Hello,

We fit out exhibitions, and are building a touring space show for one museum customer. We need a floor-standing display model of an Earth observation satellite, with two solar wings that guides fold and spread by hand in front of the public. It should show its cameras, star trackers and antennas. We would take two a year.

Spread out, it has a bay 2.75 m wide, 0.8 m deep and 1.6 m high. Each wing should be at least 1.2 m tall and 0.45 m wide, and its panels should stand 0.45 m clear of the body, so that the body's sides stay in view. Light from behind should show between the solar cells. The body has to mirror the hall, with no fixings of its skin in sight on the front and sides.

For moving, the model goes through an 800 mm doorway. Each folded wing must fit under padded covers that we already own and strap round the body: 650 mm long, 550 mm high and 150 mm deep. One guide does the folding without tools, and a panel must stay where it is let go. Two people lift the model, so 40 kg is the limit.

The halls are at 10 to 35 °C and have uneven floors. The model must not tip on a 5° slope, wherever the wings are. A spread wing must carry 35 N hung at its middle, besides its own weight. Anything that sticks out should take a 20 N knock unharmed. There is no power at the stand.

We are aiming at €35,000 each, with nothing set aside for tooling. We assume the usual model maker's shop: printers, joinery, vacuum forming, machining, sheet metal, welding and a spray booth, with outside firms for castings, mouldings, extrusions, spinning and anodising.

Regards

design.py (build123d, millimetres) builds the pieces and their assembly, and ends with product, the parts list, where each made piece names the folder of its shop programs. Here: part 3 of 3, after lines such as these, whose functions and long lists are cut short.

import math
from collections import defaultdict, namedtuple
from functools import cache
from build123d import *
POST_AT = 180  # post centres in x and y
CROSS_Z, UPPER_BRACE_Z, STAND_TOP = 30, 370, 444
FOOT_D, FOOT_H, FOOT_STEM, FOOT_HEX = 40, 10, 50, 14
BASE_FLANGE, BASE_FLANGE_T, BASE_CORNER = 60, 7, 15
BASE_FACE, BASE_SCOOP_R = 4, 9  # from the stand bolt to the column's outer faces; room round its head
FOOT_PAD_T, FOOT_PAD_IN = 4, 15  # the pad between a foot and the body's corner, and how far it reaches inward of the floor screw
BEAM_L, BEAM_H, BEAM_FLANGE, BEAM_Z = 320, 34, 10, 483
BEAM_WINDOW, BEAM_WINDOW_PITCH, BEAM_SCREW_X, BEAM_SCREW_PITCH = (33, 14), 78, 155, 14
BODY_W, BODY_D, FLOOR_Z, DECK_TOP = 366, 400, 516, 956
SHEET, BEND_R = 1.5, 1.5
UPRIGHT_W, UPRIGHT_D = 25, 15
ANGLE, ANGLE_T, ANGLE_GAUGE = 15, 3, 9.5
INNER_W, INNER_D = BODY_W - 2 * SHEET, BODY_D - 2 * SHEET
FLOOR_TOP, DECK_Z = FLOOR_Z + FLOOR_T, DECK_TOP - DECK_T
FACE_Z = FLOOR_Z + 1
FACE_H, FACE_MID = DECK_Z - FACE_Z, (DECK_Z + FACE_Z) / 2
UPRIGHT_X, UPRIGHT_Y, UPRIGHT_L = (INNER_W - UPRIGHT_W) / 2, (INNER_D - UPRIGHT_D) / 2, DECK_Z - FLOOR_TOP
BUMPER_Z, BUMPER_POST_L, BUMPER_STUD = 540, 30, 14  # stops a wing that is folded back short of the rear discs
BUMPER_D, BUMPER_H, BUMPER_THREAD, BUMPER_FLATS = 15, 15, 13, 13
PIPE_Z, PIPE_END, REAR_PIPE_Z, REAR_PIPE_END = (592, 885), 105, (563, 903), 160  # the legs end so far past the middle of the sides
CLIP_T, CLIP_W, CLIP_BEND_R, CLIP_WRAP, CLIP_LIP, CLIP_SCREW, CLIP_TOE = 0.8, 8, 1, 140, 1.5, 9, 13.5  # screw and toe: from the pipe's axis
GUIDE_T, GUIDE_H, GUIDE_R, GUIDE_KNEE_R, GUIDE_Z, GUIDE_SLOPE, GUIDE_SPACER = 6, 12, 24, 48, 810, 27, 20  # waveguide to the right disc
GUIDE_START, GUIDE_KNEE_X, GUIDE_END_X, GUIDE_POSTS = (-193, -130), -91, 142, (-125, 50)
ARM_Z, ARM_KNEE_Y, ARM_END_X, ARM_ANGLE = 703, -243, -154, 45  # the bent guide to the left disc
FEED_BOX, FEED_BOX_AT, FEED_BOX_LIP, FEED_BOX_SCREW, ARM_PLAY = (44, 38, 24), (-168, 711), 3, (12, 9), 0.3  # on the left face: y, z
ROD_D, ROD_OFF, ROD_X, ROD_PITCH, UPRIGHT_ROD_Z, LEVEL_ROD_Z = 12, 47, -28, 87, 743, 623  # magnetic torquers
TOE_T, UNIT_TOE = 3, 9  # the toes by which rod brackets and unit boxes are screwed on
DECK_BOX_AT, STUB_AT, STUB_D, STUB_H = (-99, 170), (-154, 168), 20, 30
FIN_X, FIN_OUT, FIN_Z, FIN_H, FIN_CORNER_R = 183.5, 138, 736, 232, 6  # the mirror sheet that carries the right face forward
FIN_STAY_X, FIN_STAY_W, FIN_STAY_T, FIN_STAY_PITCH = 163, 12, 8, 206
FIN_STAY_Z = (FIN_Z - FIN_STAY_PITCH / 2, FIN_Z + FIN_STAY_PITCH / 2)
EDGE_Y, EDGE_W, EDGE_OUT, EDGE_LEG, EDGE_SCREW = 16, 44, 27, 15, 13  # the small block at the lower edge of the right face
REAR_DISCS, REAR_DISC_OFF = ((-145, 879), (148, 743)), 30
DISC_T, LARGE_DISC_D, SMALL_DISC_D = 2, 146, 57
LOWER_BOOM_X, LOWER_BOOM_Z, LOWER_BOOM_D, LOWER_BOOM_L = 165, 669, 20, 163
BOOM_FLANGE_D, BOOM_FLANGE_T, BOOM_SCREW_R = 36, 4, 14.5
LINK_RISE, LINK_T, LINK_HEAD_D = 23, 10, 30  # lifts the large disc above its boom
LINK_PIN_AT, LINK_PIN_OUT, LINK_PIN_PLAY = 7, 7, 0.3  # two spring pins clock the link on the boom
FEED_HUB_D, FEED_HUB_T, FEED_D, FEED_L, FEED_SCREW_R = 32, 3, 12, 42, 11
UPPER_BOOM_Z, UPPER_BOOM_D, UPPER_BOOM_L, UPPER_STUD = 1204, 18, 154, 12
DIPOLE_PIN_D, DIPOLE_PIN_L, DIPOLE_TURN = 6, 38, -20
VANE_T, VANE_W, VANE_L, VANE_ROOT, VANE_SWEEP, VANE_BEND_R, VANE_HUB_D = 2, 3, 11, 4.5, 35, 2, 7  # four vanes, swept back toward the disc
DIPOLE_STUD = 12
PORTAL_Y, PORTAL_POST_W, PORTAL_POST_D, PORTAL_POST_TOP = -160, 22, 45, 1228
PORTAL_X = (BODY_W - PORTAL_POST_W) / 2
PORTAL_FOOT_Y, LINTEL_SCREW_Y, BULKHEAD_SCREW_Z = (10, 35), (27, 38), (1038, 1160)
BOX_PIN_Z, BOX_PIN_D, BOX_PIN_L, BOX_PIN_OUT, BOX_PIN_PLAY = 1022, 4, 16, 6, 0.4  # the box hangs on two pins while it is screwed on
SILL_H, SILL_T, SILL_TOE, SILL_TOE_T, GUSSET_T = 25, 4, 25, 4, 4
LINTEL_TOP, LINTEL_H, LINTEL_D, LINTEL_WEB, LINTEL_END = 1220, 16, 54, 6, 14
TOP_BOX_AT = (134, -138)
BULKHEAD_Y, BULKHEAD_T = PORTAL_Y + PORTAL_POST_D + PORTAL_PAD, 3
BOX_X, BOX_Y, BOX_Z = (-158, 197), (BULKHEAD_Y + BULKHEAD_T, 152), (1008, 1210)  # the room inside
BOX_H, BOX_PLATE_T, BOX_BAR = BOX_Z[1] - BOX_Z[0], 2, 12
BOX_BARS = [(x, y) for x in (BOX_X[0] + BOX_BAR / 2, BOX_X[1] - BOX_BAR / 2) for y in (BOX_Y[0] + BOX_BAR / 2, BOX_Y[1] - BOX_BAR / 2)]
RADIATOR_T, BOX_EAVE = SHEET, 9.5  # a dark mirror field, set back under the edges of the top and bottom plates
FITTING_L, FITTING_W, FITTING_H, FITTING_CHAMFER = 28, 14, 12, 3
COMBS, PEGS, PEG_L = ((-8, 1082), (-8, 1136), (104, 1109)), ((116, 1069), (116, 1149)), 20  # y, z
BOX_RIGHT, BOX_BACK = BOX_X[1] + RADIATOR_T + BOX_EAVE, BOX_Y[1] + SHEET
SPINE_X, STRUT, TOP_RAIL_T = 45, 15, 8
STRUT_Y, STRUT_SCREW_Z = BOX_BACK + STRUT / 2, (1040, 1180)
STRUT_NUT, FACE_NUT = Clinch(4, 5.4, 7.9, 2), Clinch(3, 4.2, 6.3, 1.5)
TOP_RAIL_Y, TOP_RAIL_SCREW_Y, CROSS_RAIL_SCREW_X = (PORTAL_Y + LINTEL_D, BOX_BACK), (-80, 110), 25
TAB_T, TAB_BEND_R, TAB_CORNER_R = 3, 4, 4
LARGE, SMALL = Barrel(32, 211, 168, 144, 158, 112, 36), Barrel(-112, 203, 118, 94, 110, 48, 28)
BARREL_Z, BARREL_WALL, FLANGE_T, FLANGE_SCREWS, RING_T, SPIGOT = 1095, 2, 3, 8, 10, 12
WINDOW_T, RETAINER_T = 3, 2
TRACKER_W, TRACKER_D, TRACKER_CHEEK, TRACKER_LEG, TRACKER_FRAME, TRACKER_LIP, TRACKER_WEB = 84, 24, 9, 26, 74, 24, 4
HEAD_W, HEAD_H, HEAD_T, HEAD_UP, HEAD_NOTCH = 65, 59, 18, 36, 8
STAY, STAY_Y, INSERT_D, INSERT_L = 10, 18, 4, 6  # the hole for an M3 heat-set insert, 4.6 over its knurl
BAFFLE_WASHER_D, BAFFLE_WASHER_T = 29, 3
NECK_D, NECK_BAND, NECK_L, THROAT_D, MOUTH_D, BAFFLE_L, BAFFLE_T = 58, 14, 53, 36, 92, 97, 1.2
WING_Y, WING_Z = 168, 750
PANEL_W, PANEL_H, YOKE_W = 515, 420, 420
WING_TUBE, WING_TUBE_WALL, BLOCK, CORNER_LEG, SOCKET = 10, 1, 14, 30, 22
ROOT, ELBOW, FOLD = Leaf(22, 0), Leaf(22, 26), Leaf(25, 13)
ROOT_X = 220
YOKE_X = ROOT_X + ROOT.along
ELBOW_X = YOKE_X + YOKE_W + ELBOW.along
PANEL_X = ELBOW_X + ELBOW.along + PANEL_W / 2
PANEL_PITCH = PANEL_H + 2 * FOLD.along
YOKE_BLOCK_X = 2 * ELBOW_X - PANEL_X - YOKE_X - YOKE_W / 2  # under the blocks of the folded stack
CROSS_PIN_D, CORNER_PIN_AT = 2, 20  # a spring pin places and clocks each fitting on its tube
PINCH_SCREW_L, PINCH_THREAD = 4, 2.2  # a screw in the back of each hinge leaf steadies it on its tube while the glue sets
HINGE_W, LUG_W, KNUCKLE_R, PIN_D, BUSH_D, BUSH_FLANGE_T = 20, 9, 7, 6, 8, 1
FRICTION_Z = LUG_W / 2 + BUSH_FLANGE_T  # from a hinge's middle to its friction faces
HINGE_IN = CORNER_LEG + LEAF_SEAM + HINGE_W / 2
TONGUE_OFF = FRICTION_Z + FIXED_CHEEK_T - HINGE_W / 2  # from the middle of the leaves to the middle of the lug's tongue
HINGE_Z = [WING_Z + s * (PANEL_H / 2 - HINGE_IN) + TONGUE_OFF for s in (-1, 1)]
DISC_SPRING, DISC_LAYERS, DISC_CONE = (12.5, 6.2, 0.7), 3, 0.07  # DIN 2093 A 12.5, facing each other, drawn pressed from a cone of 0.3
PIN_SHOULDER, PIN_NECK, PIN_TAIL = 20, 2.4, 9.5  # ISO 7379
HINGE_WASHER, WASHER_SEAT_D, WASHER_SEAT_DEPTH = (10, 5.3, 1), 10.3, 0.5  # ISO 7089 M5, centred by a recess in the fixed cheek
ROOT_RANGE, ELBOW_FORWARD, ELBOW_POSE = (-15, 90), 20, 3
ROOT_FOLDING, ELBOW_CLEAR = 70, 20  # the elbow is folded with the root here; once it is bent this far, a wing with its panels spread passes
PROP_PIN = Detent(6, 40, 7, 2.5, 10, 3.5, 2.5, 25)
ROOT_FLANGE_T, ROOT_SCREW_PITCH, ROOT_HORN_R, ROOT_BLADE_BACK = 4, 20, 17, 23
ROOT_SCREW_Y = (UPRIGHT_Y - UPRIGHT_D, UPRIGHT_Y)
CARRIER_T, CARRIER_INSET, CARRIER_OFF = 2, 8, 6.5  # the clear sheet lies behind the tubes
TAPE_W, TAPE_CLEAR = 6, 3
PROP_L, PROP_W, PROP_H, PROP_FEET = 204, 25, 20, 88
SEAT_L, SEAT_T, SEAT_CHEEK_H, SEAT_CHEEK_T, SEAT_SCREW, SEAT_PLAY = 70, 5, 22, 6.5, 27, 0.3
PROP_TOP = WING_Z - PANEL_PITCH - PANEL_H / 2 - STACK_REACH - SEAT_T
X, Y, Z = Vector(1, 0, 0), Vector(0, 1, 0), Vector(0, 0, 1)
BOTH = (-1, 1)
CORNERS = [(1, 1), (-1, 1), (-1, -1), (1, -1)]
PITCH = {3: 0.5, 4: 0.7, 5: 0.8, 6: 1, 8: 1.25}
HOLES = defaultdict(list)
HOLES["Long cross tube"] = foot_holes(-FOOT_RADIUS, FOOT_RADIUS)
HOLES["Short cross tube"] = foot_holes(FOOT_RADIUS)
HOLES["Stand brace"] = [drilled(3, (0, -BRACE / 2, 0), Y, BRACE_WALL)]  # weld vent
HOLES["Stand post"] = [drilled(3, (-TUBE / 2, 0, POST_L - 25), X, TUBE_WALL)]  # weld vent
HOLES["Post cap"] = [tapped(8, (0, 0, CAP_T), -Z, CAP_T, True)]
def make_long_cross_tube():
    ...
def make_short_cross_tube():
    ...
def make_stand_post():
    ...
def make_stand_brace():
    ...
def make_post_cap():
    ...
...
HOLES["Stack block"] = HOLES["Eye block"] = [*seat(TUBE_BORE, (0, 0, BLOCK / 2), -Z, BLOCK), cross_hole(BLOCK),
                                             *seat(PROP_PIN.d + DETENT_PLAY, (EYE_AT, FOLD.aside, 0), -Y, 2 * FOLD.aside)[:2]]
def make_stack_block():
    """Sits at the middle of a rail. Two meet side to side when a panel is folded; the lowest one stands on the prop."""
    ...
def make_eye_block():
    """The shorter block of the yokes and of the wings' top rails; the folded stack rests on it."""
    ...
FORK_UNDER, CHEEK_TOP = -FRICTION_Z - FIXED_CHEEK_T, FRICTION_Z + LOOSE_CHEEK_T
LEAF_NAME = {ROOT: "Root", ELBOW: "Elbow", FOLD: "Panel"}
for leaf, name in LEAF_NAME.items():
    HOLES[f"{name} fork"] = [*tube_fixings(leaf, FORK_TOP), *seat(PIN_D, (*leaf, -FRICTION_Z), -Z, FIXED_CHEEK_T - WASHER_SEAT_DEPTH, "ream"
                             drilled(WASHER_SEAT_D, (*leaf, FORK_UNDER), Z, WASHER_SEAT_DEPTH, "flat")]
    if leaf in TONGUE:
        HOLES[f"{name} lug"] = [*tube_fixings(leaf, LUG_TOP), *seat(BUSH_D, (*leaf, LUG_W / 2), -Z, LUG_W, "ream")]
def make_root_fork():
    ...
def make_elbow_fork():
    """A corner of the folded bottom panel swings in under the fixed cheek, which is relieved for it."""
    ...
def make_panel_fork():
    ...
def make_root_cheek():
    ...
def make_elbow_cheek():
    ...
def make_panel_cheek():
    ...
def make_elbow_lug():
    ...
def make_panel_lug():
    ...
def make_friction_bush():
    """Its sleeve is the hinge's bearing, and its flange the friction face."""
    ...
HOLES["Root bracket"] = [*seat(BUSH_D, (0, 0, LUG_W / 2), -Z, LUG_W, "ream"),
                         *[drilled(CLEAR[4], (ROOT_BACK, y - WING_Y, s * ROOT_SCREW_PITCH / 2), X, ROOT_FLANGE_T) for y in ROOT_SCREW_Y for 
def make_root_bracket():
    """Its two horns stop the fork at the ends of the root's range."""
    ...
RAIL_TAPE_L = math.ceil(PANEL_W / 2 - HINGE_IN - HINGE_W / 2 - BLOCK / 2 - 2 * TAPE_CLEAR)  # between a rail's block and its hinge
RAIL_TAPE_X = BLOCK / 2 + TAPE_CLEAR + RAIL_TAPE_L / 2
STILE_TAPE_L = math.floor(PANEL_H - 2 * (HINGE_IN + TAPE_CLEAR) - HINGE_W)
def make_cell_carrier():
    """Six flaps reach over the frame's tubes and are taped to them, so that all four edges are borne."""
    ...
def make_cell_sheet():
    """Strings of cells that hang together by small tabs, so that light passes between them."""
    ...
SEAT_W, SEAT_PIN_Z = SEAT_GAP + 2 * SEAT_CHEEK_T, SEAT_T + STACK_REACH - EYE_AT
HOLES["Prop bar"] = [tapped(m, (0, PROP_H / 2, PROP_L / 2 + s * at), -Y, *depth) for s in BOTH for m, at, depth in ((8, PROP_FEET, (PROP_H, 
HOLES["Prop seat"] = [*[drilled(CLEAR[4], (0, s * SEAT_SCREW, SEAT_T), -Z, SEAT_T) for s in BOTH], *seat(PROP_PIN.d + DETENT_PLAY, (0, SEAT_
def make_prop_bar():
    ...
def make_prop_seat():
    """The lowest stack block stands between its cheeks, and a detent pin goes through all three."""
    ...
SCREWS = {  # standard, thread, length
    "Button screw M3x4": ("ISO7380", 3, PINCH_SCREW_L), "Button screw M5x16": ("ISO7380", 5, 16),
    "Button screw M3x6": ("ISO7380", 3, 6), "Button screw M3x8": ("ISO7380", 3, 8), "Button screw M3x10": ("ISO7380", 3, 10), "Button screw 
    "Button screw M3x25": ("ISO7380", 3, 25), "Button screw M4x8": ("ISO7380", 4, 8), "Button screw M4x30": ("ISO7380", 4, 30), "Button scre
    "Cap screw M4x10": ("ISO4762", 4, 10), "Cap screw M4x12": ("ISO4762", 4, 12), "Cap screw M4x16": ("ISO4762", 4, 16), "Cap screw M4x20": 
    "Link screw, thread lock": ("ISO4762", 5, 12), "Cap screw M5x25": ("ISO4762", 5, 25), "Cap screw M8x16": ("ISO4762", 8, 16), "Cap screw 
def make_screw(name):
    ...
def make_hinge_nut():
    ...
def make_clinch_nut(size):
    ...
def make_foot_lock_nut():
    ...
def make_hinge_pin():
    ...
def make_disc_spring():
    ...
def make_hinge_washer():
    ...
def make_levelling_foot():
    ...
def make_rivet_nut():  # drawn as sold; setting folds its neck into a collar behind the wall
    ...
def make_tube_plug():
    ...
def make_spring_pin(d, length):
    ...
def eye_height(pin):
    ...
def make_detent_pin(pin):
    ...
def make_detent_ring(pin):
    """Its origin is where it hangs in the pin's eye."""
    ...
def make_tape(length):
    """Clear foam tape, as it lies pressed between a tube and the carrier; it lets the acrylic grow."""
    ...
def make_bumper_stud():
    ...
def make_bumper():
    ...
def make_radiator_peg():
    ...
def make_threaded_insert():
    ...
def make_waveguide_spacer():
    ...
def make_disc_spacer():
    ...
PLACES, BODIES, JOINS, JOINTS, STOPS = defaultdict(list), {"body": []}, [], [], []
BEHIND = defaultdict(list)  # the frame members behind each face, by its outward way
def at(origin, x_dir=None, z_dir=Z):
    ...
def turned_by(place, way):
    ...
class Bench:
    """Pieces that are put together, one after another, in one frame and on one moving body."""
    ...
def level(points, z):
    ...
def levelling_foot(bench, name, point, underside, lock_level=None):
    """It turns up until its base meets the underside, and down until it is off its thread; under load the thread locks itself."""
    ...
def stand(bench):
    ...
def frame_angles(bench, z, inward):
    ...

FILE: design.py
def service_frame(bench):
    for k, (a, b) in enumerate(CORNERS):
        bench.put("Body foot", Pos(a * POST_AT, b * POST_AT, STAND_TOP) * Rot(0, 0, 90 * k), Z)
    bench.screws("Cap screw M8x16", [(a * POST_AT, b * POST_AT, STAND_TOP + BASE_FLANGE_T) for a, b in CORNERS], -Z)
    for out in (X, Y, -X, -Y):
        place = at(out * (POST_AT + BASE_FACE) + Z * BEAM_Z, Z.cross(out), out)
        bench.put("Base beam", place, out)
        bench.screws("Button screw M3x6", [(place * Pos(a * BEAM_SCREW_X, b * BEAM_SCREW_PITCH / 2, SHEET)).position for a, b in CORNERS], -out)
    floor = bench.aside()
    floor.put("Floor plate", Pos(0, 0, FLOOR_Z))
    frame_angles(floor, FLOOR_TOP, Z)
    floor.screws("Button screw M3x8", level(ROW_SCREWS, FLOOR_Z), Z)
    for a, b in CORNERS:
        upright = floor.put("Rear upright" if b > 0 else "Front upright", at((a * UPRIGHT_X, b * UPRIGHT_Y, FLOOR_TOP), a * X), Z)
        for out in (a * X, b * Y):
            BEHIND[tuple(out)].append(upright)
    for (a, b), p in zip(CORNERS, FLOOR_SCREWS):
        floor.put("Foot pad", at((*p, FLOOR_Z - FOOT_PAD_T * (a == b)), a * X, a * b * Z), -Z)
    floor.screws("Button screw M5x16", level(UPRIGHT_SCREWS, FLOOR_Z - FOOT_PAD_T), Z)
    bench.fit("lower frame", floor, Z, 40)
    bench.screws("Button screw M5x16", level(FLOOR_SCREWS, FLOOR_TOP), -Z)
    for z in HINGE_Z:
        bench.put("Wing cross member", at((-INNER_W / 2, ROOT_SCREW_Y[0], z), -Z, X), -Y)
        bench.screws("Cap screw M5x25", [(s * UPRIGHT_X, ROOT_SCREW_Y[0] - UPRIGHT_D / 2, z) for s in BOTH], Y)


def deck(bench):
    group = bench.aside()
    group.put("Deck", Pos(0, 0, DECK_Z))
    frame_angles(group, DECK_Z, -Z)
    group.screws("Button screw M3x6", level(ROW_SCREWS, DECK_TOP), -Z)
    group.put("Sill", Pos(0, PORTAL_Y, DECK_TOP), Z)
    group.screws("Button screw M3x8", level(DECK_SMALL_SCREWS, DECK_TOP + SILL_TOE_T), -Z)
    for s, hand in ((1, "Right"), (-1, "Left")):
        post = group.put(f"{hand} portal post", Pos(s * PORTAL_X, PORTAL_Y, DECK_TOP), Z)
        group.put("Box pin", at((s * PORTAL_X, BULKHEAD_Y + BOX_PIN_OUT, BOX_PIN_Z), X, Y), Y, BOX_PIN_L, "press", [post])
    group.screws("Cap screw M4x16", level(PORTAL_SCREWS, DECK_Z - ANGLE_T), Z)
    camera_box(group)
    for s in BOTH:
        group.put("Rear strut", Pos(s * SPINE_X, STRUT_Y, DECK_TOP), Y)
    group.screws("Cap screw M4x20", [(s * SPINE_X, BOX_BACK + STRUT, z) for s in BOTH for z in STRUT_SCREW_Z], -Y)
    group.put("Deck box", Pos(*DECK_BOX_AT, DECK_TOP), Z)
    group.put("Deck stub", Pos(*STUB_AT, DECK_TOP), Z)
    group.screws("Cap screw M4x10", level(DECK_LARGE_SCREWS, DECK_Z), Z)
    bench.fit("deck", group, Z, 40)
    bench.screws("Button screw M5x12", level(UPRIGHT_SCREWS, DECK_TOP), -Z)


def waveguide(bench):
    posts = [(x, GUIDE_Z + guide_drop(x)) for x in GUIDE_POSTS]
    for p in posts:
        bench.put("Waveguide spacer", Pos(*p, SHEET), Z, 25)
    bench.put("Waveguide", bench.frame.inverse() * Pos(0, 0, GUIDE_Z), Z, 110)
    bench.screws("Button screw M3x25", level(posts, 0), Z)


def mirror_fin(bench):
    """It is glued to its stays first, and they are screwed on from inside the body."""
    group = bench.aside()
    fin = group.put("Mirror fin", at((FIN_X, -BODY_D / 2, FIN_Z), Y, X))
    for z in FIN_STAY_Z:
        group.put("Fin stay", Pos(FIN_STAY_X, -BODY_D / 2, z), -X, 30, "glue", [fin])
    bench.fit("mirror fin", group, -Y, 30)
    bench.screws("Button screw M4x30", [(FIN_STAY_X, UPRIGHT_D - INNER_D / 2, z) for z in FIN_STAY_Z], -Y)


def faces(bench):
    def clip_pipes(on, face):
        outside = Bench(frame=FACES[face].location)
        outside.together([outside.put("Pipe clip", at((u, z, SHEET), way * X), Z, 15) for u, z, way in CLIPS[face]])
        outside.screws("Button screw M3x6", level(CLIP_SCREWS[face], SHEET + CLIP_T), -Z)
        on.steps += outside.steps

    for face in ("Left face", "Front face", "Right face", "Rear face"):
        plane, group = FACES[face], Bench(frame=FACES[face].location)
        sheet = group.put(face, Pos(0, FACE_MID))
        group.together([group.put("Face nut", at((*p, 0), z_dir=-Z), -Z, 10, "press", [sheet]) for p in FACE_NUTS[face]])
        brackets = defaultdict(list)
        for piece, u, z, turn in EQUIPMENT[face]:
            copy = group.put(piece, Pos(u, z, SHEET) * Rot(0, 0, turn), Z)
            if piece == "Rod bracket":
                brackets[turn].append(copy)
            if (face, piece) == ("Front face", "Tall box"):  # the waveguide passes over it, and under the torquer rods
                waveguide(group)
        if BACK_SCREWS[face]:
            group.screws("Button screw M3x6", level(BACK_SCREWS[face], 0), Z)
        if TOE_SCREWS[face]:
            group.screws("Button screw M3x8", level(TOE_SCREWS[face], SHEET + TOE_T), -Z)
        if face == "Front face":
            for turn, z, way in ((0, UPRIGHT_ROD_Z, Y), (90, LEVEL_ROD_Z, X)):
                group.put("Torquer rod", at(Vector(ROD_X, z, SHEET + ROD_OFF) - way * ROD_L / 2, z_dir=way), way, ROD_L + 5, "glue", brackets[turn])
        if face == "Rear face":  # its pipes come and go with it, once their clips on the sides are off
            for z in REAR_PIPE_Z:
                group.put("Rear pipe", group.frame.inverse() * at((0, 0, z), -X), Z, BODY_D)
            clip_pipes(group, face)
            for x, z in REAR_DISCS:
                group.put("Disc spacer", Pos(-x, z, SHEET), Z)
                group.screws("Button screw M4x8", [(-x, z, 0)], Z)
                group.put("Rear disc", Pos(-x, z, SHEET + REAR_DISC_OFF), Z)
                group.screws("Button screw M4x8", [(-x, z, SHEET + REAR_DISC_OFF + DISC_T)], -Z)
        bench.fit(face.lower(), group, plane.z_dir, BODY_D if face == "Rear face" else 120)
        if face == "Rear face":
            bench.screws("Button screw M3x6", [plane.from_local_coords((u, z, SHEET)) for u, z in REAR_FIXINGS], -plane.z_dir)
            for s in BOTH:
                bench.put("Bumper post", at((s * UPRIGHT_X, BODY_D / 2, BUMPER_Z), X, Y), Y)
                bench.unit(("Bumper stud", "Bumper"), [at((s * UPRIGHT_X, BODY_D / 2 + BUMPER_POST_L, BUMPER_Z), X, -Y)] * 2, Y, BUMPER_THREAD + 2)
        else:
            JOINS.extend([sheet, member, "glue"] for member in BEHIND[tuple(plane.z_dir)])  # epoxy, on lands 15 wide and more
        if face == "Front face":
            mirror_fin(bench)
    for z in PIPE_Z:
        bench.put("Front pipe", Pos(0, 0, z), -Y, 480)
    for face in ("Front face", "Left face", "Right face"):
        clip_pipes(bench, face)
    bench.put("Guide arm", Pos(0, 0, ARM_Z), -Y, 60)
    bench.screws("Button screw M3x10", [(ARM_START[0], FEED_BOX_AT[0], FEED_BOX_AT[1] - FEED_BOX[1] / 2)], Z)
    bench.put("Edge block", Pos(BODY_W / 2, EDGE_Y, FACE_Z), X)
    bench.screws("Button screw M3x8", [(BODY_W / 2 + TOE_T, EDGE_Y + s * EDGE_SCREW, FLOOR_TOP + ANGLE_GAUGE) for s in BOTH], -X)


def barrel(bench, size, b):
    axis = at((b.x, BULKHEAD_Y, BARREL_Z), X, -Y)
    base, group = Bench(frame=axis), Bench(frame=axis)
    flange = base.put(f"{size} flange", Location(), Z)
    base.screws("Button screw M3x6", level(flange_screws(b), FLANGE_T), -Z)
    z = b.length - RING_T
    ring = group.put(f"{size} ring", Pos(0, 0, z))
    group.put(f"{size} window", Pos(0, 0, z + 0.15), -Z)
    group.put(f"{size} retainer", Pos(0, 0, z - RETAINER_T), -Z)
    group.screws("Button screw M3x6", level(retainer_screws(b), z - RETAINER_T), Z)
    group.put(f"{size} barrel", Pos(0, 0, FLANGE_T), -Z, 30, "glue", [ring, flange])
    base.fit(f"{size.lower()} barrel", group, Z, 230)
    bench.steps += base.steps


def corner_fittings(bench, seats, out):
    bench.together([bench.put("Corner fitting", at(point, way, out), out) for point, way in seats])
    bench.screws("Button screw M3x25", [Vector(point) + out * FITTING_H for point, _ in seats], -out)


def camera_box(bench):
    """It is hung on the posts' pins and screwed on through its open back, which the rear wall then shuts."""
    box = bench.aside()
    box.put("Box bottom", Pos(0, 0, BOX_Z[0] - BOX_PLATE_T))
    for p in BOX_BARS:
        box.put("Corner bar", Pos(*p, BOX_Z[0]), Z)
    box.screws("Button screw M3x6", level(BOX_BARS, BOX_Z[0] - BOX_PLATE_T), Z)
    box.put("Bulkhead", at((0, BOX_Y[0], BOX_Z[0]), X, -Y), -Y)
    box.screws("Button screw M3x8", [(BAR_X[0], BULKHEAD_Y, BOX_Z[0] + z) for z in END_LEVELS], Y)
    corner_fittings(box, [((BAR_X[1], BULKHEAD_Y, BOX_Z[0] + z), way) for z, way in zip(END_LEVELS, (-Z, Z))], -Y)
    side = Bench(frame=at((BOX_X[1], 0, BOX_Z[0]), Y, X))
    side.put("Radiator", Location())
    for piece, y, z in RADIATOR_PARTS + [("Radiator peg", *p) for p in RADIATOR_PEGS]:
        side.put(piece, Pos(y, z, RADIATOR_T), Z)
    side.screws("Button screw M3x6", level(RADIATOR_SCREWS, 0), Z)
    box.fit("radiator", side, X, 30)
    corner_fittings(box, [((BOX_X[1] + RADIATOR_T, y, BOX_Z[0] + z), way) for y, way in zip(BAR_Y, (Y, -Y)) for z in SIDE_LEVELS], X)
    box.put("Box left wall", at((BOX_X[0] - SHEET, 0, BOX_Z[0]), Y, X), -X)
    box.screws("Button screw M3x6", [(BOX_X[0] - SHEET, y, BOX_Z[0] + z) for y in BAR_Y for z in SIDE_LEVELS], X)
    barrel(box, "Large", LARGE)
    barrel(box, "Small", SMALL)
    bench.fit("camera box", box, Z, 280)
    bench.steps[-1] = {"put": bench.steps[-1]["put"], "path": [[0, BOX_PIN_OUT + 4, 0], [0, 0, 280]]}
    bench.screws("Cap screw M4x12", [(s * PORTAL_X, BOX_Y[0], z) for s in BOTH for z in BULKHEAD_SCREW_Z], -Y)
    back = Bench(frame=at((0, BOX_BACK, BOX_Z[0]), X, -Y))
    wall = back.put("Box rear wall", Location())
    back.together([back.put("Clinch nut", Pos(hole.at), Z, 10, "press", [wall]) for hole in HOLES["Box rear wall"]])
    bench.fit("box rear wall", back, Y, 30)
    bench.screws("Button screw M3x6", [(x, BOX_BACK, BOX_Z[0] + z) for x in BAR_X for z in END_LEVELS], -Y)


def box_top(bench):
    top, rail_z = bench.aside(), LINTEL_TOP - TOP_RAIL_T / 2
    top.put("Box top", Pos(0, 0, BOX_Z[1]))
    for s in BOTH:
        top.put("Top rail", at((s * SPINE_X, TOP_RAIL_Y[0], rail_z), -X, Y), Z)
    top.put("Cross rail", at((-CROSS_RAIL_L / 2, BOX_BACK - STRUT / 2, rail_z), Y, X), Z)
    top.screws("Button screw M3x8", level(RAIL_SCREWS, BOX_Z[1]), Z)
    bench.fit("box top", top, Z, 40)
    bench.screws("Button screw M3x6", level(BOX_BARS, BOX_Z[1] + BOX_PLATE_T), -Z)
    for s in BOTH:
        bench.put("Corner tab", Pos(s * SPINE_X, STRUT_Y + TAB_HEEL, LINTEL_TOP), Z, 50)
        bench.screws("Button screw M3x8", [(s * SPINE_X, STRUT_Y + TAB_HEEL + y, LINTEL_TOP + TAB_T) for _, y, _ in TAB_HOLES], -Z)

def trackers(bench):
    group = bench.aside()
    group.put("Lintel", Pos(0, PORTAL_Y, LINTEL_TOP))
    for s in BOTH:
        mount = Bench(frame=tracker_place(s))
        bracket = mount.put("Tracker bracket", Location())
        for hole in HOLES["Tracker bracket"]:
            mount.put("Threaded insert", at(hole.at, z_dir=-Z), -Z, 12, "press", [bracket])  # knurled, and melted in
        group.fit(f"tracker bracket {s + 1}", mount, Z, 30)
        group.put("Sensor box", Pos(s * TOP_BOX_AT[0], TOP_BOX_AT[1], LINTEL_TOP), Z)
    group.screws("Button screw M3x12", level(TRACKER_SCREWS, LINTEL_TOP - LINTEL_WEB), Z)
    group.screws("Button screw M3x10", level(TOP_BOX_SCREWS, LINTEL_TOP - LINTEL_WEB), Z)
    for s in BOTH:
        sight = Bench(frame=tracker_place(s) * TRACKER_FACE.location * Pos(0, HEAD_UP))
        sight.put("Tracker head", Pos(0, 0, TRACKER_POCKET - HEAD_T), -Z, 25)
        sight.put("Tracker neck", Pos(0, 0, TRACKER_D), Z)
        sight.put("Baffle", Pos(0, 0, TRACKER_D + NECK_L), Z)
        sight.put("Baffle washer", Pos(0, 0, TRACKER_D + NECK_L + BAFFLE_T), Z, BAFFLE_L + 5)
        sight.screws("Cap screw M6x70", [(0, 0, TRACKER_D + NECK_L + BAFFLE_T + BAFFLE_WASHER_T)], -Z)
        group.steps += sight.steps
    bench.fit("star trackers", group, Z, 40)
    for s in BOTH:
        bench.screws("Button screw M4x30", [(s * BODY_W / 2, PORTAL_Y + y, LINTEL_TOP - LINTEL_H / 2) for y in LINTEL_SCREW_Y], -s * X)


def antennas(bench):
    for s in BOTH:
        low, z = Bench(frame=at((s * LOWER_BOOM_X, -BODY_D / 2, LOWER_BOOM_Z), X, -Y)), LOWER_BOOM_L
        pinned = low.aside()
        boom = pinned.put("Lower boom", at((0, 0, 0), s * X))
        pinned.together([pinned.put("Cross pin", Pos(*p, z + LINK_PIN_OUT), Z, BLOCK, "press", [boom]) for p in LINK_PINS])
        low.fit(f"lower boom {s + 1}", pinned, Z, 30)
        low.screws("Button screw M3x12", [(s * x, y, BOOM_FLANGE_T) for x, y in BOOM_SCREWS], -Z)
        low.put("Disc link", Pos(0, 0, z), Z)
        low.screws("Link screw, thread lock", [(0, 0, z + LINK_SEAT)], -Z)
        low.put("Large disc", Pos(0, LINK_RISE, z + LINK_T), Z)
        low.put("Feed pin", Pos(0, LINK_RISE, z + LINK_T + DISC_T), Z)
        low.screws("Button screw M3x12", [(x, LINK_RISE + y, z + LINK_T + DISC_T + FEED_HUB_T) for x, y in FEED_SCREWS], -Z)
        high = Bench(frame=at((s * PORTAL_X, PORTAL_Y, UPPER_BOOM_Z), X, -Y))
        high.put("Upper boom", Location(), Z)
        high.put("Small disc", Pos(0, 0, UPPER_BOOM_L), Z)
        high.put("Dipole pin", Pos(0, 0, UPPER_BOOM_L + DISC_T), Z)
        tip = UPPER_BOOM_L + DISC_T + DIPOLE_PIN_L
        high.put("Dipole cross", Pos(0, 0, tip) * Rot(0, 0, DIPOLE_TURN), Z)
        high.screws("Button screw M3x8", [(0, 0, tip + VANE_T)], -Z)
        bench.steps += low.steps + high.steps


Knuckle = namedtuple("Knuckle", "copy place bushes")


def bushes(bench, centre, axis, lug):
    """The first one bears on the fork's fixed cheek. The press fit keeps them only until the fork shuts them in."""
    return [bench.put("Friction bush", at(centre + axis * s * LUG_W / 2, z_dir=s * axis), s * axis, 8, "press", [lug]) for s in BOTH]


def pin_up(bench, knuckle, leaf):
    """The self-locking nut bears on the fork, never on the screw's shoulder, so it sets the springs and takes up wear.
    It is run down until they lie flat (1.5 N m) and turned back a quarter, which gives 660 N whatever the pieces' thicknesses.
    With a friction of 0.2 to 0.3 on the flanges, two hinges hold 2.7 to 4 N m, against 2.1 N m of a level panel."""
    axis, layer = Bench(bench.body, bench.frame * knuckle.place * Pos(*leaf)), DISC_SPRING[2] + DISC_CONE
    pin, washer_z, reach = axis.aside(), FORK_UNDER + WASHER_SEAT_DEPTH, PIN_SHOULDER + PIN_TAIL + 2
    screw = pin.put("Hinge pin", Pos(0, 0, CHEEK_TOP + DISC_LAYERS * layer))
    for k in reversed(range(DISC_LAYERS)):
        upset = k % 2
        pin.put("Disc spring", Pos(0, 0, CHEEK_TOP + (k + upset) * layer) * Rot(180 * upset, 0, 0), -Z, reach)
    pin.put(f"{LEAF_NAME[leaf]} cheek", Pos(-leaf.along, -leaf.aside, FRICTION_Z), -Z, reach)
    axis.fit(screw.lower().replace("-", " "), pin, Z, reach)
    axis.put("Hinge washer", at(Z * washer_z, z_dir=-Z), -Z, 10)
    axis.put("Hinge nut", at(Z * (washer_z - HINGE_WASHER[2]), z_dir=-Z), -Z, 10)
    bench.steps += axis.steps


def tube_frame(bench, name, centre, width, leaves, eyes=(), outward=X):
    """Four tubes in four corners, in the plane y = WING_Y; leaves: {outward way: (piece, leaf, way to its axis)}.
    Every fitting is glued and then pinned through holes drilled in a jig, so the frame sets its own sizes."""
    made, pins = defaultdict(list), defaultdict(list)

    def fitting(group, piece, place, way, travel, tube):
        copy = group.put(piece, place, way, travel, "glue", [tube])
        for hole in HOLES[piece]:
            if hole.d == CROSS_PIN_D:
                mouth = place * at(hole.at, z_dir=-hole.along)
                pins[round(turned_by(mouth, Z).Y)].append((mouth, copy))
        return copy

    def member(group, middle, along, length, out):
        hinged = tuple(out) in leaves
        piece = ("Hinge stile" if hinged else "Frame tube") if along == Z else "Yoke rail" if width == YOKE_W else "Panel rail" if hinged else "Edge rail"
        copy = made["tube", tuple(out)] = group.put(piece, at(middle, Y, outward if along == X else Z))
        if along == X:
            place = at(middle + outward * YOKE_BLOCK_X * (width == YOKE_W), out, out.cross(Y))
            made["block", out.Z] = fitting(group, "Eye block" if out.Z in eyes else "Stack block", place, X, length, copy)
        for end in (-along, along) if hinged else ():
            kind, leaf, aside = leaves[tuple(out)]
            on_tube = middle + end * (length / 2 - HINGE_IN)
            made["leaf middles", tuple(out)].append(on_tube)
            place = at(on_tube, out, out.cross(aside)) * Pos(0, 0, -TONGUE_OFF if kind.endswith("lug") else TONGUE_OFF)
            leaf_copy = fitting(group, kind, place, end, 50, copy)
            made[tuple(out)].append(Knuckle(leaf_copy, place, kind.endswith("lug") and bushes(group, (place * Pos(*leaf)).position, -out.cross(aside), leaf_copy)))
        return copy

    rails, corners = {}, defaultdict(list)
    for b in BOTH:
        group = rails[b] = bench.aside()
        copy = member(group, centre + Z * b * PANEL_H / 2, X, width, b * Z)
        for a in BOTH:
            place = at(centre + Vector(a * width / 2, 0, b * PANEL_H / 2), -a * X if a != b else -b * Z, Y)
            corners[a].append(fitting(group, "Frame corner", place, a * X, 30, copy))
    bench.steps += rails[-1].steps
    for a in BOTH:
        group = bench.aside()
        copy = member(group, centre + X * a * width / 2, Z, PANEL_H, a * X)
        JOINS.extend([copy, corner, "glue"] for corner in corners[a])
        if len(group.steps) > 1:
            bench.fit(f"{name} stile {a + 1}", group, Z, 30)
        else:
            bench.steps.append({**group.steps[0], "from": bench.way(Z), "travel": 30})
    bench.fit(f"{name} top rail", rails[1], Z, 30)
    for side, row in pins.items():
        bench.together([bench.put("Cross pin", mouth, side * Y, BLOCK + 2, "press", [copy]) for mouth, copy in row])
    for out in leaves:
        bench.screws("Button screw M3x4", [middle - Vector(out) * (WING_TUBE / 2 + PINCH_SCREW_L) for middle in made["leaf middles", out]], Vector(out))
    return made


def panel(bench, name, centre, leaves, eyes=()):
    made = tube_frame(bench, name, centre, PANEL_W, leaves, eyes)
    tapes = bench.together(
        [bench.put("Rail tape", at(centre + Vector(a * RAIL_TAPE_X, 0, b * PANEL_H / 2), Y, X), Y, 20, "glue", [made["tube", tuple(b * Z)]]) for a, b in CORNERS] +
        [bench.put("Stile tape", at(centre + X * a * PANEL_W / 2, Y, Z), Y, 20, "glue", [made["tube", tuple(a * X)]]) for a in BOTH])
    sheet, back = bench.aside(), centre + Y * CARRIER_OFF
    carrier = sheet.put("Cell carrier", at(back, X, Y), None, 0, "glue", tapes)
    sheet.put("Cell sheet", at(back, X, -Y), -Y, 20, "glue", [carrier])
    bench.fit(f"{name} cells", sheet, Y, 50)
    return made


def hinge(bench, name, on, moves, point, axis, span, grip, stops, after=None):
    JOINTS.append({"name": name, "type": "hinge", "on": on, "moves": moves, "at": bench.point(point), "axis": bench.way(axis), "range": list(span),
                   "holds_by": list(grip), **({"after": after} if after else {})})
    STOPS.extend({"joint": name, "at": angle, "between": list(pair)} for angle, pair in zip(span, stops))


def slide(bench, name, on, point, axis, travel, **words):
    JOINTS.append({"name": name, "type": "slide", "on": on, "moves": name, "at": bench.point(point), "axis": bench.way(axis), "range": [0, travel], **words})


PROP_PIN_PULL, PROP_PULL = PROP_PIN.grip + PROP_PIN.tip + 1, 320


def detent(bench, name, place, kind, pin, travel, swing=0, **words):
    """A detent pin in the holes of the bench's body; its ball keeps it there against a pull of 20 N."""
    own = Bench(name, bench.frame * place)
    own.unit((f"{kind} pin", f"{kind} ring"), (Location(), Pos(0, 0, eye_height(pin)) * Rot(swing, 0, 0)), Z, travel)
    slide(own, name, bench.body, (0, 0, 0), Z, travel, **words)
    bench.steps += own.steps


def wing(bench, side, s):
    out, mid = s * X, Vector(s * PANEL_X, WING_Y, WING_Z)
    elbow = Vector(s * ELBOW_X, WING_Y + ELBOW.aside, 0)
    pose, prop_off = Pos(elbow) * Rot(0, 0, s * ELBOW_POSE) * Pos(-elbow), {f"{side} prop pin": PROP_PIN_PULL, f"{side} prop": PROP_PULL}
    for z in HINGE_Z:
        root = Vector(s * ROOT_X, WING_Y, z)
        bracket = bench.put("Root bracket", at(root, out, out.cross(Y)), out)
        bench.screws("Cap screw M4x12", [(s * (BODY_W / 2 + ROOT_FLANGE_T), y, z + k * ROOT_SCREW_PITCH / 2) for y in ROOT_SCREW_Y for k in BOTH], -out)
        root_bush = bushes(bench, root, Z, bracket)[0]

    yoke, pins = Bench(f"{side} yoke"), Bench(f"{side} yoke")
    yoke_mid = Vector(s * (YOKE_X + YOKE_W / 2), WING_Y, WING_Z)
    yokes = tube_frame(yoke, yoke.body, yoke_mid, YOKE_W, {tuple(-out): ("Root fork", ROOT, -s * Y), tuple(out): ("Elbow fork", ELBOW, Y)}, BOTH, out)
    bench.fit(yoke.body, yoke, out, 40)
    middle = Bench(f"{side} middle panel", pose)
    middles = panel(middle, middle.body, mid, {tuple(-out): ("Elbow lug", ELBOW, Y), tuple(Z): ("Panel fork", FOLD, -Y), tuple(-Z): ("Panel fork", FOLD, Y)})
    root_forks, elbow_forks, elbow_lug = yokes[tuple(-out)], yokes[tuple(out)], middles[tuple(-out)][1]
    for knuckle in root_forks:
        pin_up(pins, knuckle, ROOT)
    pins.fit(middle.body, middle, Vector(s * ELBOW.along, ELBOW.aside).normalized(), 50)
    for knuckle in elbow_forks:
        pin_up(pins, knuckle, ELBOW)
    bench.steps += pins.steps

    for b, name in ((1, "top"), (-1, "bottom")):
        outer, pins, fold = Bench(f"{side} {name} panel", pose), Bench(middle.body, pose), -b * Y
        outers = panel(outer, outer.body, mid + Z * b * PANEL_PITCH, {tuple(-b * Z): ("Panel lug", FOLD, fold)}, [1] if name == "top" else [])
        forks, lug_of_fold = middles[tuple(b * Z)], outers[tuple(-b * Z)][0]
        pins.fit(outer.body, outer, b * Z, 50)
        for knuckle in forks:
            pin_up(pins, knuckle, FOLD)
        bench.steps += pins.steps
        hinge(pins, f"{side} {name} fold", middle.body, outer.body, mid + Z * b * PANEL_PITCH / 2 + fold * FOLD.aside, X, (0, 180), (forks[0].copy, lug_of_fold.bushes[0]),
              [(forks[0].copy, lug_of_fold.copy), (middles["block", -b], outers["block", b])], prop_off if name == "bottom" else None)

    prop, under = Bench(f"{side} prop", pose), Vector(mid.X, WING_Y, PROP_TOP)
    prop.put("Prop bar", at(under - Vector(0, PROP_L / 2, PROP_H / 2), -X, Y))
    prop.put("Prop seat", at(under, out), Z)
    prop.screws("Cap screw M4x12", [under + Vector(0, k * SEAT_SCREW, SEAT_T) for k in BOTH], -Z)
    for k, end in zip(BOTH, ("front", "rear")):
        levelling_foot(prop, f"{side} {end} prop foot", Vector(mid.X, WING_Y + k * PROP_FEET, 0), PROP_TOP - PROP_H, PROP_TOP)
    floor = Bench(prop.body, pose)
    floor.fit(prop.body, prop, out, PROP_PULL)
    detent(floor, f"{side} prop pin", at(under + Vector(0, SEAT_W / 2, SEAT_PIN_Z), X, Y), "Prop", PROP_PIN, PROP_PIN_PULL, 90, comes_out=True)
    bench.steps += floor.steps
    # The prop slides on the body, not on the bottom panel: it stays on the floor when the wing is swung, and has to be pulled off first
    slide(prop, prop.body, "body", under, out, PROP_PULL, comes_out=True, after={f"{side} prop pin": PROP_PIN_PULL})

    # At the root's forward stop the folded wing lies flat along the body. Folded back on an unswung yoke, it lands on the bumper
    hinge(bench, f"{side} root", "body", yoke.body, root, -s * Z, ROOT_RANGE, (root_forks[1].copy, root_bush), [(root_forks[1].copy, bracket)] * 2,
          {**prop_off, f"{side} elbow": ELBOW_CLEAR})
    hinge(bench, f"{side} elbow", yoke.body, middle.body, elbow + Z * WING_Z, s * Z, (-ELBOW_FORWARD - ELBOW_POSE, 180 - ELBOW_POSE), (elbow_forks[1].copy, elbow_lug.bushes[0]),
          [(elbow_forks[1].copy, elbow_lug.copy), (yokes["block", 1], outers["block", -1])],
          {**prop_off, f"{side} top fold": 180, f"{side} bottom fold": 180, f"{side} root": ROOT_FOLDING})


def lay_out():
    bench = Bench()
    for stage in (stand, service_frame, deck, faces, box_top, trackers):
        stage(bench)
    wing(bench, "right", 1)
    wing(bench, "left", -1)
    antennas(bench)
    return bench.steps


def copies(piece, shape):
    return [place * shape for place in PLACES[piece]]


# ================================================================ Materials and finishes
STEEL, ALLOY, BENDING_ALLOY, SECTION = "mild steel S235", "aluminium 6061-T6", "aluminium 5052-H32", "aluminium 6063-T6"
SATIN, BLACK, GREY_GREEN, MAROON, RED = "aluminium", "#151515 paint", "#6d7a6e paint", "#503b3b paint", "#6b222d paint"
MIRROR = "#8a8068 polished aluminium"  # mirror polished, under a thin bronze anodic film
MADE = {
    **dict.fromkeys(["Long cross tube", "Short cross tube", "Stand post", "Stand brace", "Post cap"], (STEEL, BLACK)),
    **dict.fromkeys(["Body foot", "Floor plate", "Deck", "Front upright", "Rear upright", "Wing cross member", "Unit box", "Sensor box", "Tall box", "Deck box", "Deck stub",
                     "Feed box", "Edge block", "Fin stay", "Radiator comb", "Corner fitting",
                     "Rod bracket", "Torquer rod", "Lower boom", "Upper boom", "Feed pin", "Foot pad", "Large disc", "Small disc", "Rear disc", "Disc link", "Dipole pin",
                     "Right portal post", "Left portal post", "Sill", "Lintel", "Corner bar", "Rear strut", "Top rail", "Cross rail", "Box top", "Frame corner", "Stack block", "Eye block",
                     "Root bracket", "Root fork", "Elbow fork", "Elbow lug", "Panel fork", "Panel lug", "Prop bar", "Prop seat", "Bumper post"], (ALLOY, SATIN)),
    **dict.fromkeys(["End angle", "Side angle"], (SECTION, SATIN)),
    **dict.fromkeys(["Base beam", "Corner tab", "Front pipe", "Rear pipe", "Waveguide", "Guide arm"], (BENDING_ALLOY, SATIN)),
    **dict.fromkeys([*FACES, "Mirror fin"], (BENDING_ALLOY, MIRROR)),
    **dict.fromkeys(["Box rear wall", "Box left wall"], (BENDING_ALLOY, GREY_GREEN)),
    **dict.fromkeys(["Bulkhead", "Box bottom"], (ALLOY, GREY_GREEN)),
    **dict.fromkeys([f"{size} {part}" for size in ("Large", "Small") for part in ("flange", "barrel", "ring")], (ALLOY, MAROON)),
    **dict.fromkeys(["Large window", "Small window"], ("acrylic", "#0b0c14 plastic")),
    **dict.fromkeys(["Large retainer", "Small retainer"], ("acetal (POM)", "black plastic")),
    **dict.fromkeys(["Root cheek", "Elbow cheek", "Panel cheek", "Pipe clip", "Dipole cross"], ("stainless steel 304", "stainless steel")),
    **dict.fromkeys(["Tracker head", "Baffle washer"], (ALLOY, BLACK)),
    **dict.fromkeys(["Panel rail", "Edge rail", "Yoke rail", "Frame tube", "Hinge stile"], ("aluminium 7075-T6", SATIN)),
    "Radiator": (BENDING_ALLOY, "#33362f polished aluminium"), "Radiator bar": (ALLOY, "#93a398 paint"),
    "Tracker bracket": ("PA12", "#d8d8d2 paint"), "Tracker neck": (ALLOY, RED), "Baffle": ("aluminium 1050-H14", RED),
    "Cell carrier": ("acrylic", "clear"), "Cell sheet": ("PET", "#151a55 plastic"), "Friction bush": ("phenolic laminate", "#4a3020 plastic")}


def thread(m, start, end, male=False):
    return {"male": male, "d": m, "pitch": PITCH[m], "from": list(start), "to": list(end)}


STUDS = {"Bumper post": (6, 2, BUMPER_STUD), "Upper boom": (8, 2.5, UPPER_STUD), "Dipole pin": (6, 2, DIPOLE_STUD)}


def made_piece(name):
    threads = [thread(h.d, h.at, h.at + h.along * h.depth) for h in HOLES[name] if h.kind.endswith("tap")]
    if name in STUDS:
        m, start, end = STUDS[name]
        threads.append(thread(m, (0, 0, -start), (0, 0, -end), True))
    return {"folder": name.lower().replace(" ", "_"), "material": MADE[name][0], "finish": MADE[name][1], **({"threads": threads} if threads else {})}


BOUGHT = {
    **{name: {"bought": f"{standard} M{m}x{length}", "finish": "stainless steel"} for name, (standard, m, length) in SCREWS.items()},
    "Hinge nut": {"bought": "ISO7040 M5", "finish": "stainless steel"}, "Foot lock nut": {"bought": "ISO4035 M8"},
    "Threaded insert": {"bought": f"INSERT M3x{INSERT_L}"}, "Clinch nut": {"bought": f"CLINCH M{STRUT_NUT.m}"}, "Face nut": {"bought": f"CLINCH M{FACE_NUT.m}"},
    "Radiator peg": {"bought": f"aluminium round spacer M3 x {PEG_L}, threaded, outside 6", "material": "aluminium", "finish": SATIN, "grams": 1.2, "threads": [thread(3, (0, 0, 0), (0, 0, PEG_L))]},
    **{name: {"bought": f"slotted spring pin ISO 8752 {d} x {length}, heavy duty, stainless", "material": "stainless spring steel 301", "finish": "stainless steel", "grams": grams, "flexible": True}
       for name, d, length, grams in (("Cross pin", CROSS_PIN_D, BLOCK, 0.21), ("Box pin", BOX_PIN_D, BOX_PIN_L, 0.93))},
    **{name: {"bought": f"ball detent pin {PROP_PIN.d} x {PROP_PIN.grip} with pull ring, stainless, 20 N to draw", "material": "stainless steel 304", "finish": "stainless steel", "grams": grams}
       for name, grams in (("Prop pin", 12.6), ("Prop ring", 1.02))},
    **{name: {"bought": f"clear acrylic foam tape {TAPE_W} x 2, cut to {length:g}", "material": "foam", "finish": "clear", "grams": round(0.01 * length, 1)}
       for name, length in (("Rail tape", RAIL_TAPE_L), ("Stile tape", STILE_TAPE_L))},
    "Bumper": {"bought": "rubber foot with stud 15 x 15, M4 x 13, 9 kg", "material": "rubber", "finish": "grey rubber", "grams": 2.43},
    "Bumper stud": {"bought": "rubber foot with stud 15 x 15, M4 x 13, 9 kg", "material": "zinc steel", "finish": "zinc steel", "grams": 2.64,
                    "threads": [thread(4, (0, 0, 0), (0, 0, BUMPER_THREAD), True)]},
    "Hinge pin": {"bought": f"shoulder screw {PIN_D} x {PIN_SHOULDER}, M5, ISO 7379, stainless", "material": "stainless steel", "finish": "stainless steel", "grams": 8.2,
                  "threads": [thread(5, (0, 0, -PIN_SHOULDER - PIN_NECK), (0, 0, -PIN_SHOULDER - PIN_TAIL), True)]},
    "Disc spring": {"bought": "disc spring DIN 2093 A, 12.5 x 6.2 x 0.7, 660 N", "material": "spring steel 51CrV4", "finish": "phosphated, dark grey", "grams": 0.51},
    "Hinge washer": {"bought": "ISO7089 M5", "finish": "stainless steel"},
    "Levelling foot": {"bought": f"levelling foot, fixed steel base M8 x {FOOT_STEM}, base {FOOT_D}, 100 kg", "material": "zinc steel", "finish": "zinc steel", "grams": 66,
                       "threads": [thread(8, (0, 0, FOOT_H), (0, 0, FOOT_H + FOOT_STEM), True)]},
    "Rivet nut": {"bought": "blind rivet nut M8, flat head, sheet 0.5-3, steel", "material": "zinc steel", "finish": "zinc steel", "grams": 6.7, "threads": [thread(8, (0, 0, -8.5), (0, 0, -16.5))]},
    "Tube plug": {"bought": "tube end plug or cap, plug for tube 25 x 25 x 1-2.5", "material": "polyethylene", "finish": "black plastic", "grams": 3.7},
    "Waveguide spacer": {"bought": "aluminium round spacer M3 x 20, plain, outside 6", "material": "aluminium", "finish": SATIN, "grams": 1.1},
    "Disc spacer": {"bought": "aluminium round spacer M4 x 30, threaded, outside 8", "material": "aluminium", "finish": SATIN, "grams": 3.2, "threads": [thread(4, (0, 0, 0), (0, 0, REAR_DISC_OFF))]}}


def both_wings(moves):
    return {f"{side} {joint}": value for side in ("right", "left") for joint, value in moves.items()}


if __name__ == "__main__":
    order = lay_out()
    assembly = Compound(children=[
        *copies("Long cross tube", make_long_cross_tube()),  # Long cross tube
        *copies("Short cross tube", make_short_cross_tube()),  # Short cross tube
        *copies("Stand brace", make_stand_brace()),  # Stand brace
        *copies("Stand post", make_stand_post()),  # Stand post
        *copies("Post cap", make_post_cap()),  # Post cap

        *copies("Rivet nut", make_rivet_nut()),  # Rivet nut
        *copies("Tube plug", make_tube_plug()),  # Tube plug
        *copies("Levelling foot", make_levelling_foot()),  # Levelling foot
        *copies("Body foot", make_body_foot()),  # Body foot
        *copies("Foot pad", make_foot_pad()),  # Foot pad
        *copies("Base beam", make_base_beam()),  # Base beam
        *copies("Floor plate", make_floor_plate()),  # Floor plate
        *copies("End angle", make_end_angle()),  # End angle
        *copies("Side angle", make_side_angle()),  # Side angle
        *copies("Rear upright", make_rear_upright()),  # Rear upright
        *copies("Front upright", make_front_upright()),  # Front upright
        *copies("Wing cross member", make_wing_cross_member()),  # Wing cross member
        *copies("Deck", make_deck()),  # Deck
        *copies("Right portal post", make_right_portal_post()),  # Right portal post
        *copies("Rear strut", make_rear_strut()),  # Rear strut
        *copies("Left portal post", make_left_portal_post()),  # Left portal post
        *copies("Box pin", make_spring_pin(BOX_PIN_D, BOX_PIN_L)),  # Box pin
        *copies("Sill", make_sill()),  # Sill
        *copies("Deck box", make_deck_box()),  # Deck box
        *copies("Deck stub", make_deck_stub()),  # Deck stub
        *copies("Left face", make_left_face()),  # Left face
        *copies("Sensor box", make_sensor_box()),  # Sensor box
        *copies("Feed box", make_feed_box()),  # Feed box
        *copies("Guide arm", make_guide_arm()),  # Guide arm
        *copies("Edge block", make_edge_block()),  # Edge block
        *copies("Pipe clip", make_pipe_clip()),  # Pipe clip
        *copies("Front face", make_front_face()),  # Front face
        *copies("Unit box", make_unit_box()),  # Unit box
        *copies("Tall box", make_tall_box()),  # Tall box
        *copies("Waveguide spacer", make_waveguide_spacer()),  # Waveguide spacer
        *copies("Waveguide", make_waveguide()),  # Waveguide
        *copies("Rod bracket", make_rod_bracket()),  # Rod bracket
        *copies("Torquer rod", make_torquer_rod()),  # Torquer rod
        *copies("Mirror fin", make_mirror_fin()),  # Mirror fin
        *copies("Fin stay", make_fin_stay()),  # Fin stay
        *copies("Right face", make_right_face()),  # Right face
        *copies("Rear face", make_rear_face()),  # Rear face
        *copies("Disc spacer", make_disc_spacer()),  # Disc spacer
        *copies("Rear disc", make_rear_disc()),  # Rear disc
        *copies("Small disc", make_small_disc()),  # Small disc
        *copies("Rear pipe", make_rear_pipe()),  # Rear pipe
        *copies("Bumper post", make_bumper_post()),  # Bumper post
        *copies("Bumper stud", make_bumper_stud()),  # Bumper stud
        *copies("Bumper", make_bumper()),  # Bumper
        *copies("Front pipe", make_front_pipe()),  # Front pipe
        *copies("Box bottom", make_box_bottom()),  # Box bottom
        *copies("Corner bar", make_corner_bar()),  # Corner bar
        *copies("Bulkhead", make_bulkhead()),  # Bulkhead
        *copies("Box rear wall", make_box_rear_wall()),  # Box rear wall
        *copies("Clinch nut", make_clinch_nut(STRUT_NUT)),  # Clinch nut
        *copies("Face nut", make_clinch_nut(FACE_NUT)),  # Face nut
        *copies("Radiator", make_radiator()),  # Radiator
        *copies("Radiator bar", make_radiator_bar()),  # Radiator bar
        *copies("Radiator comb", make_radiator_comb()),  # Radiator comb
        *copies("Radiator peg", make_radiator_peg()),  # Radiator peg
        *copies("Corner fitting", make_corner_fitting()),  # Corner fitting
        *copies("Box left wall", make_box_left_wall()),  # Box left wall
        *copies("Large flange", make_large_flange()),  # Large flange
        *copies("Large ring", make_large_ring()),  # Large ring
        *copies("Large window", make_large_window()),  # Large window
        *copies("Large retainer", make_large_retainer()),  # Large retainer
        *copies("Large barrel", make_large_barrel()),  # Large barrel
        *copies("Small flange", make_small_flange()),  # Small flange
        *copies("Small ring", make_small_ring()),  # Small ring
        *copies("Small window", make_small_window()),  # Small window
        *copies("Small retainer", make_small_retainer()),  # Small retainer
        *copies("Small barrel", make_small_barrel()),  # Small barrel
        *copies("Box top", make_box_top()),  # Box top
        *copies("Top rail", make_top_rail()),  # Top rail
        *copies("Cross rail", make_cross_rail()),  # Cross rail
        *copies("Corner tab", make_corner_tab()),  # Corner tab
        *copies("Lintel", make_lintel()),  # Lintel
        *copies("Tracker bracket", make_tracker_bracket()),  # Tracker bracket
        *copies("Threaded insert", make_threaded_insert()),  # Threaded insert
        *copies("Tracker head", make_tracker_head()),  # Tracker head
        *copies("Tracker neck", make_tracker_neck()),  # Tracker neck
        *copies("Baffle", make_baffle()),  # Baffle
        *copies("Baffle washer", make_baffle_washer()),  # Baffle washer
        *copies("Root bracket", make_root_bracket()),  # Root bracket
        *copies("Friction bush", make_friction_bush()),  # Friction bush
        *copies("Frame tube", make_frame_tube()),  # Frame tube
        *copies("Hinge stile", make_hinge_stile()),  # Hinge stile
        *copies("Yoke rail", make_yoke_rail()),  # Yoke rail
        *copies("Edge rail", make_edge_rail()),  # Edge rail
        *copies("Cross pin", make_spring_pin(CROSS_PIN_D, BLOCK)),  # Cross pin
        *copies("Eye block", make_eye_block()),  # Eye block
        *copies("Frame corner", make_frame_corner()),  # Frame corner
        *copies("Root fork", make_root_fork()),  # Root fork
        *copies("Elbow fork", make_elbow_fork()),  # Elbow fork
        *copies("Panel rail", make_panel_rail()),  # Panel rail
        *copies("Stack block", make_stack_block()),  # Stack block
        *copies("Panel fork", make_panel_fork()),  # Panel fork
        *copies("Root cheek", make_root_cheek()),  # Root cheek
        *copies("Elbow cheek", make_elbow_cheek()),  # Elbow cheek
        *copies("Panel cheek", make_panel_cheek()),  # Panel cheek
        *copies("Elbow lug", make_elbow_lug()),  # Elbow lug
        *copies("Cell carrier", make_cell_carrier()),  # Cell carrier
        *copies("Cell sheet", make_cell_sheet()),  # Cell sheet
        *copies("Rail tape", make_tape(RAIL_TAPE_L)),  # Rail tape
        *copies("Stile tape", make_tape(STILE_TAPE_L)),  # Stile tape
        *copies("Hinge pin", make_hinge_pin()),  # Hinge pin
        *copies("Disc spring", make_disc_spring()),  # Disc spring
        *copies("Hinge washer", make_hinge_washer()),  # Hinge washer
        *copies("Hinge nut", make_hinge_nut()),  # Hinge nut
        *copies("Panel lug", make_panel_lug()),  # Panel lug
        *copies("Prop bar", make_prop_bar()),  # Prop bar
        *copies("Prop seat", make_prop_seat()),  # Prop seat
        *copies("Prop pin", make_detent_pin(PROP_PIN)),  # Prop pin
        *copies("Prop ring", make_detent_ring(PROP_PIN)),  # Prop ring
        *copies("Foot lock nut", make_foot_lock_nut()),  # Foot lock nut
        *copies("Lower boom", make_lower_boom()),  # Lower boom
        *copies("Disc link", make_disc_link()),  # Disc link
        *copies("Large disc", make_large_disc()),  # Large disc
        *copies("Feed pin", make_feed_pin()),  # Feed pin
        *copies("Upper boom", make_upper_boom()),  # Upper boom
        *copies("Dipole cross", make_dipole_cross()),  # Dipole cross
        *copies("Dipole pin", make_dipole_pin()),  # Dipole pin
        *copies("Button screw M3x4", make_screw("Button screw M3x4")),  # Button screw M3x4
        *copies("Button screw M3x6", make_screw("Button screw M3x6")),  # Button screw M3x6
        *copies("Button screw M3x8", make_screw("Button screw M3x8")),  # Button screw M3x8
        *copies("Button screw M3x10", make_screw("Button screw M3x10")),  # Button screw M3x10
        *copies("Button screw M3x12", make_screw("Button screw M3x12")),  # Button screw M3x12
        *copies("Button screw M3x25", make_screw("Button screw M3x25")),  # Button screw M3x25
        *copies("Button screw M4x8", make_screw("Button screw M4x8")),  # Button screw M4x8
        *copies("Button screw M4x30", make_screw("Button screw M4x30")),  # Button screw M4x30
        *copies("Button screw M5x12", make_screw("Button screw M5x12")),  # Button screw M5x12
        *copies("Button screw M5x16", make_screw("Button screw M5x16")),  # Button screw M5x16
        *copies("Cap screw M4x10", make_screw("Cap screw M4x10")),  # Cap screw M4x10
        *copies("Cap screw M4x12", make_screw("Cap screw M4x12")),  # Cap screw M4x12
        *copies("Cap screw M4x16", make_screw("Cap screw M4x16")),  # Cap screw M4x16
        *copies("Cap screw M4x20", make_screw("Cap screw M4x20")),  # Cap screw M4x20
        *copies("Link screw, thread lock", make_screw("Link screw, thread lock")),  # Link screw, thread lock
        *copies("Cap screw M5x25", make_screw("Cap screw M5x25")),  # Cap screw M5x25
        *copies("Cap screw M8x16", make_screw("Cap screw M8x16")),  # Cap screw M8x16
        *copies("Cap screw M6x70", make_screw("Cap screw M6x70")),  # Cap screw M6x70
    ])

    product = {
        "name": "Earth observation satellite display model",
        "yearly": 2,
        "pieces": {**{name: made_piece(name) for name in MADE}, **BOUGHT},
        "drives": [],  # every joint is set by hand
        "bodies": BODIES, "joins": JOINS, "joints": JOINTS, "stops": STOPS, "order": order,
        "show": [
            {"move": both_wings({"prop pin": PROP_PIN_PULL}), "seconds": 0.3},
            {"move": both_wings({"prop": PROP_PULL}), "seconds": 0.3},
            {"move": both_wings({"top fold": 180, "bottom fold": 180}), "seconds": 1},
            {"move": both_wings({"root": ROOT_FOLDING, "elbow": 180 - ELBOW_POSE}), "seconds": 1.2},
            {"move": both_wings({"root": ROOT_RANGE[1]}), "seconds": 0.5},
            {"move": both_wings({"root": ROOT_FOLDING}), "seconds": 0.5},
            {"move": both_wings({"root": 0, "elbow": 0}), "seconds": 1.2},
            {"move": both_wings({"top fold": 0, "bottom fold": 0}), "seconds": 1},
            {"move": both_wings({"prop": 0}), "seconds": 0.3},
            {"move": both_wings({"prop pin": 0}), "seconds": 0.3}],
        "spec": {"grams": 32000, "size": [2400, 700, 1450],
                 "loads": [{"on": BODIES[f"{side} middle panel"][1], "newtons": 35, "way": [0, 0, -1]} for side in ("right", "left")]},  # a wing bears its weight once more
    }
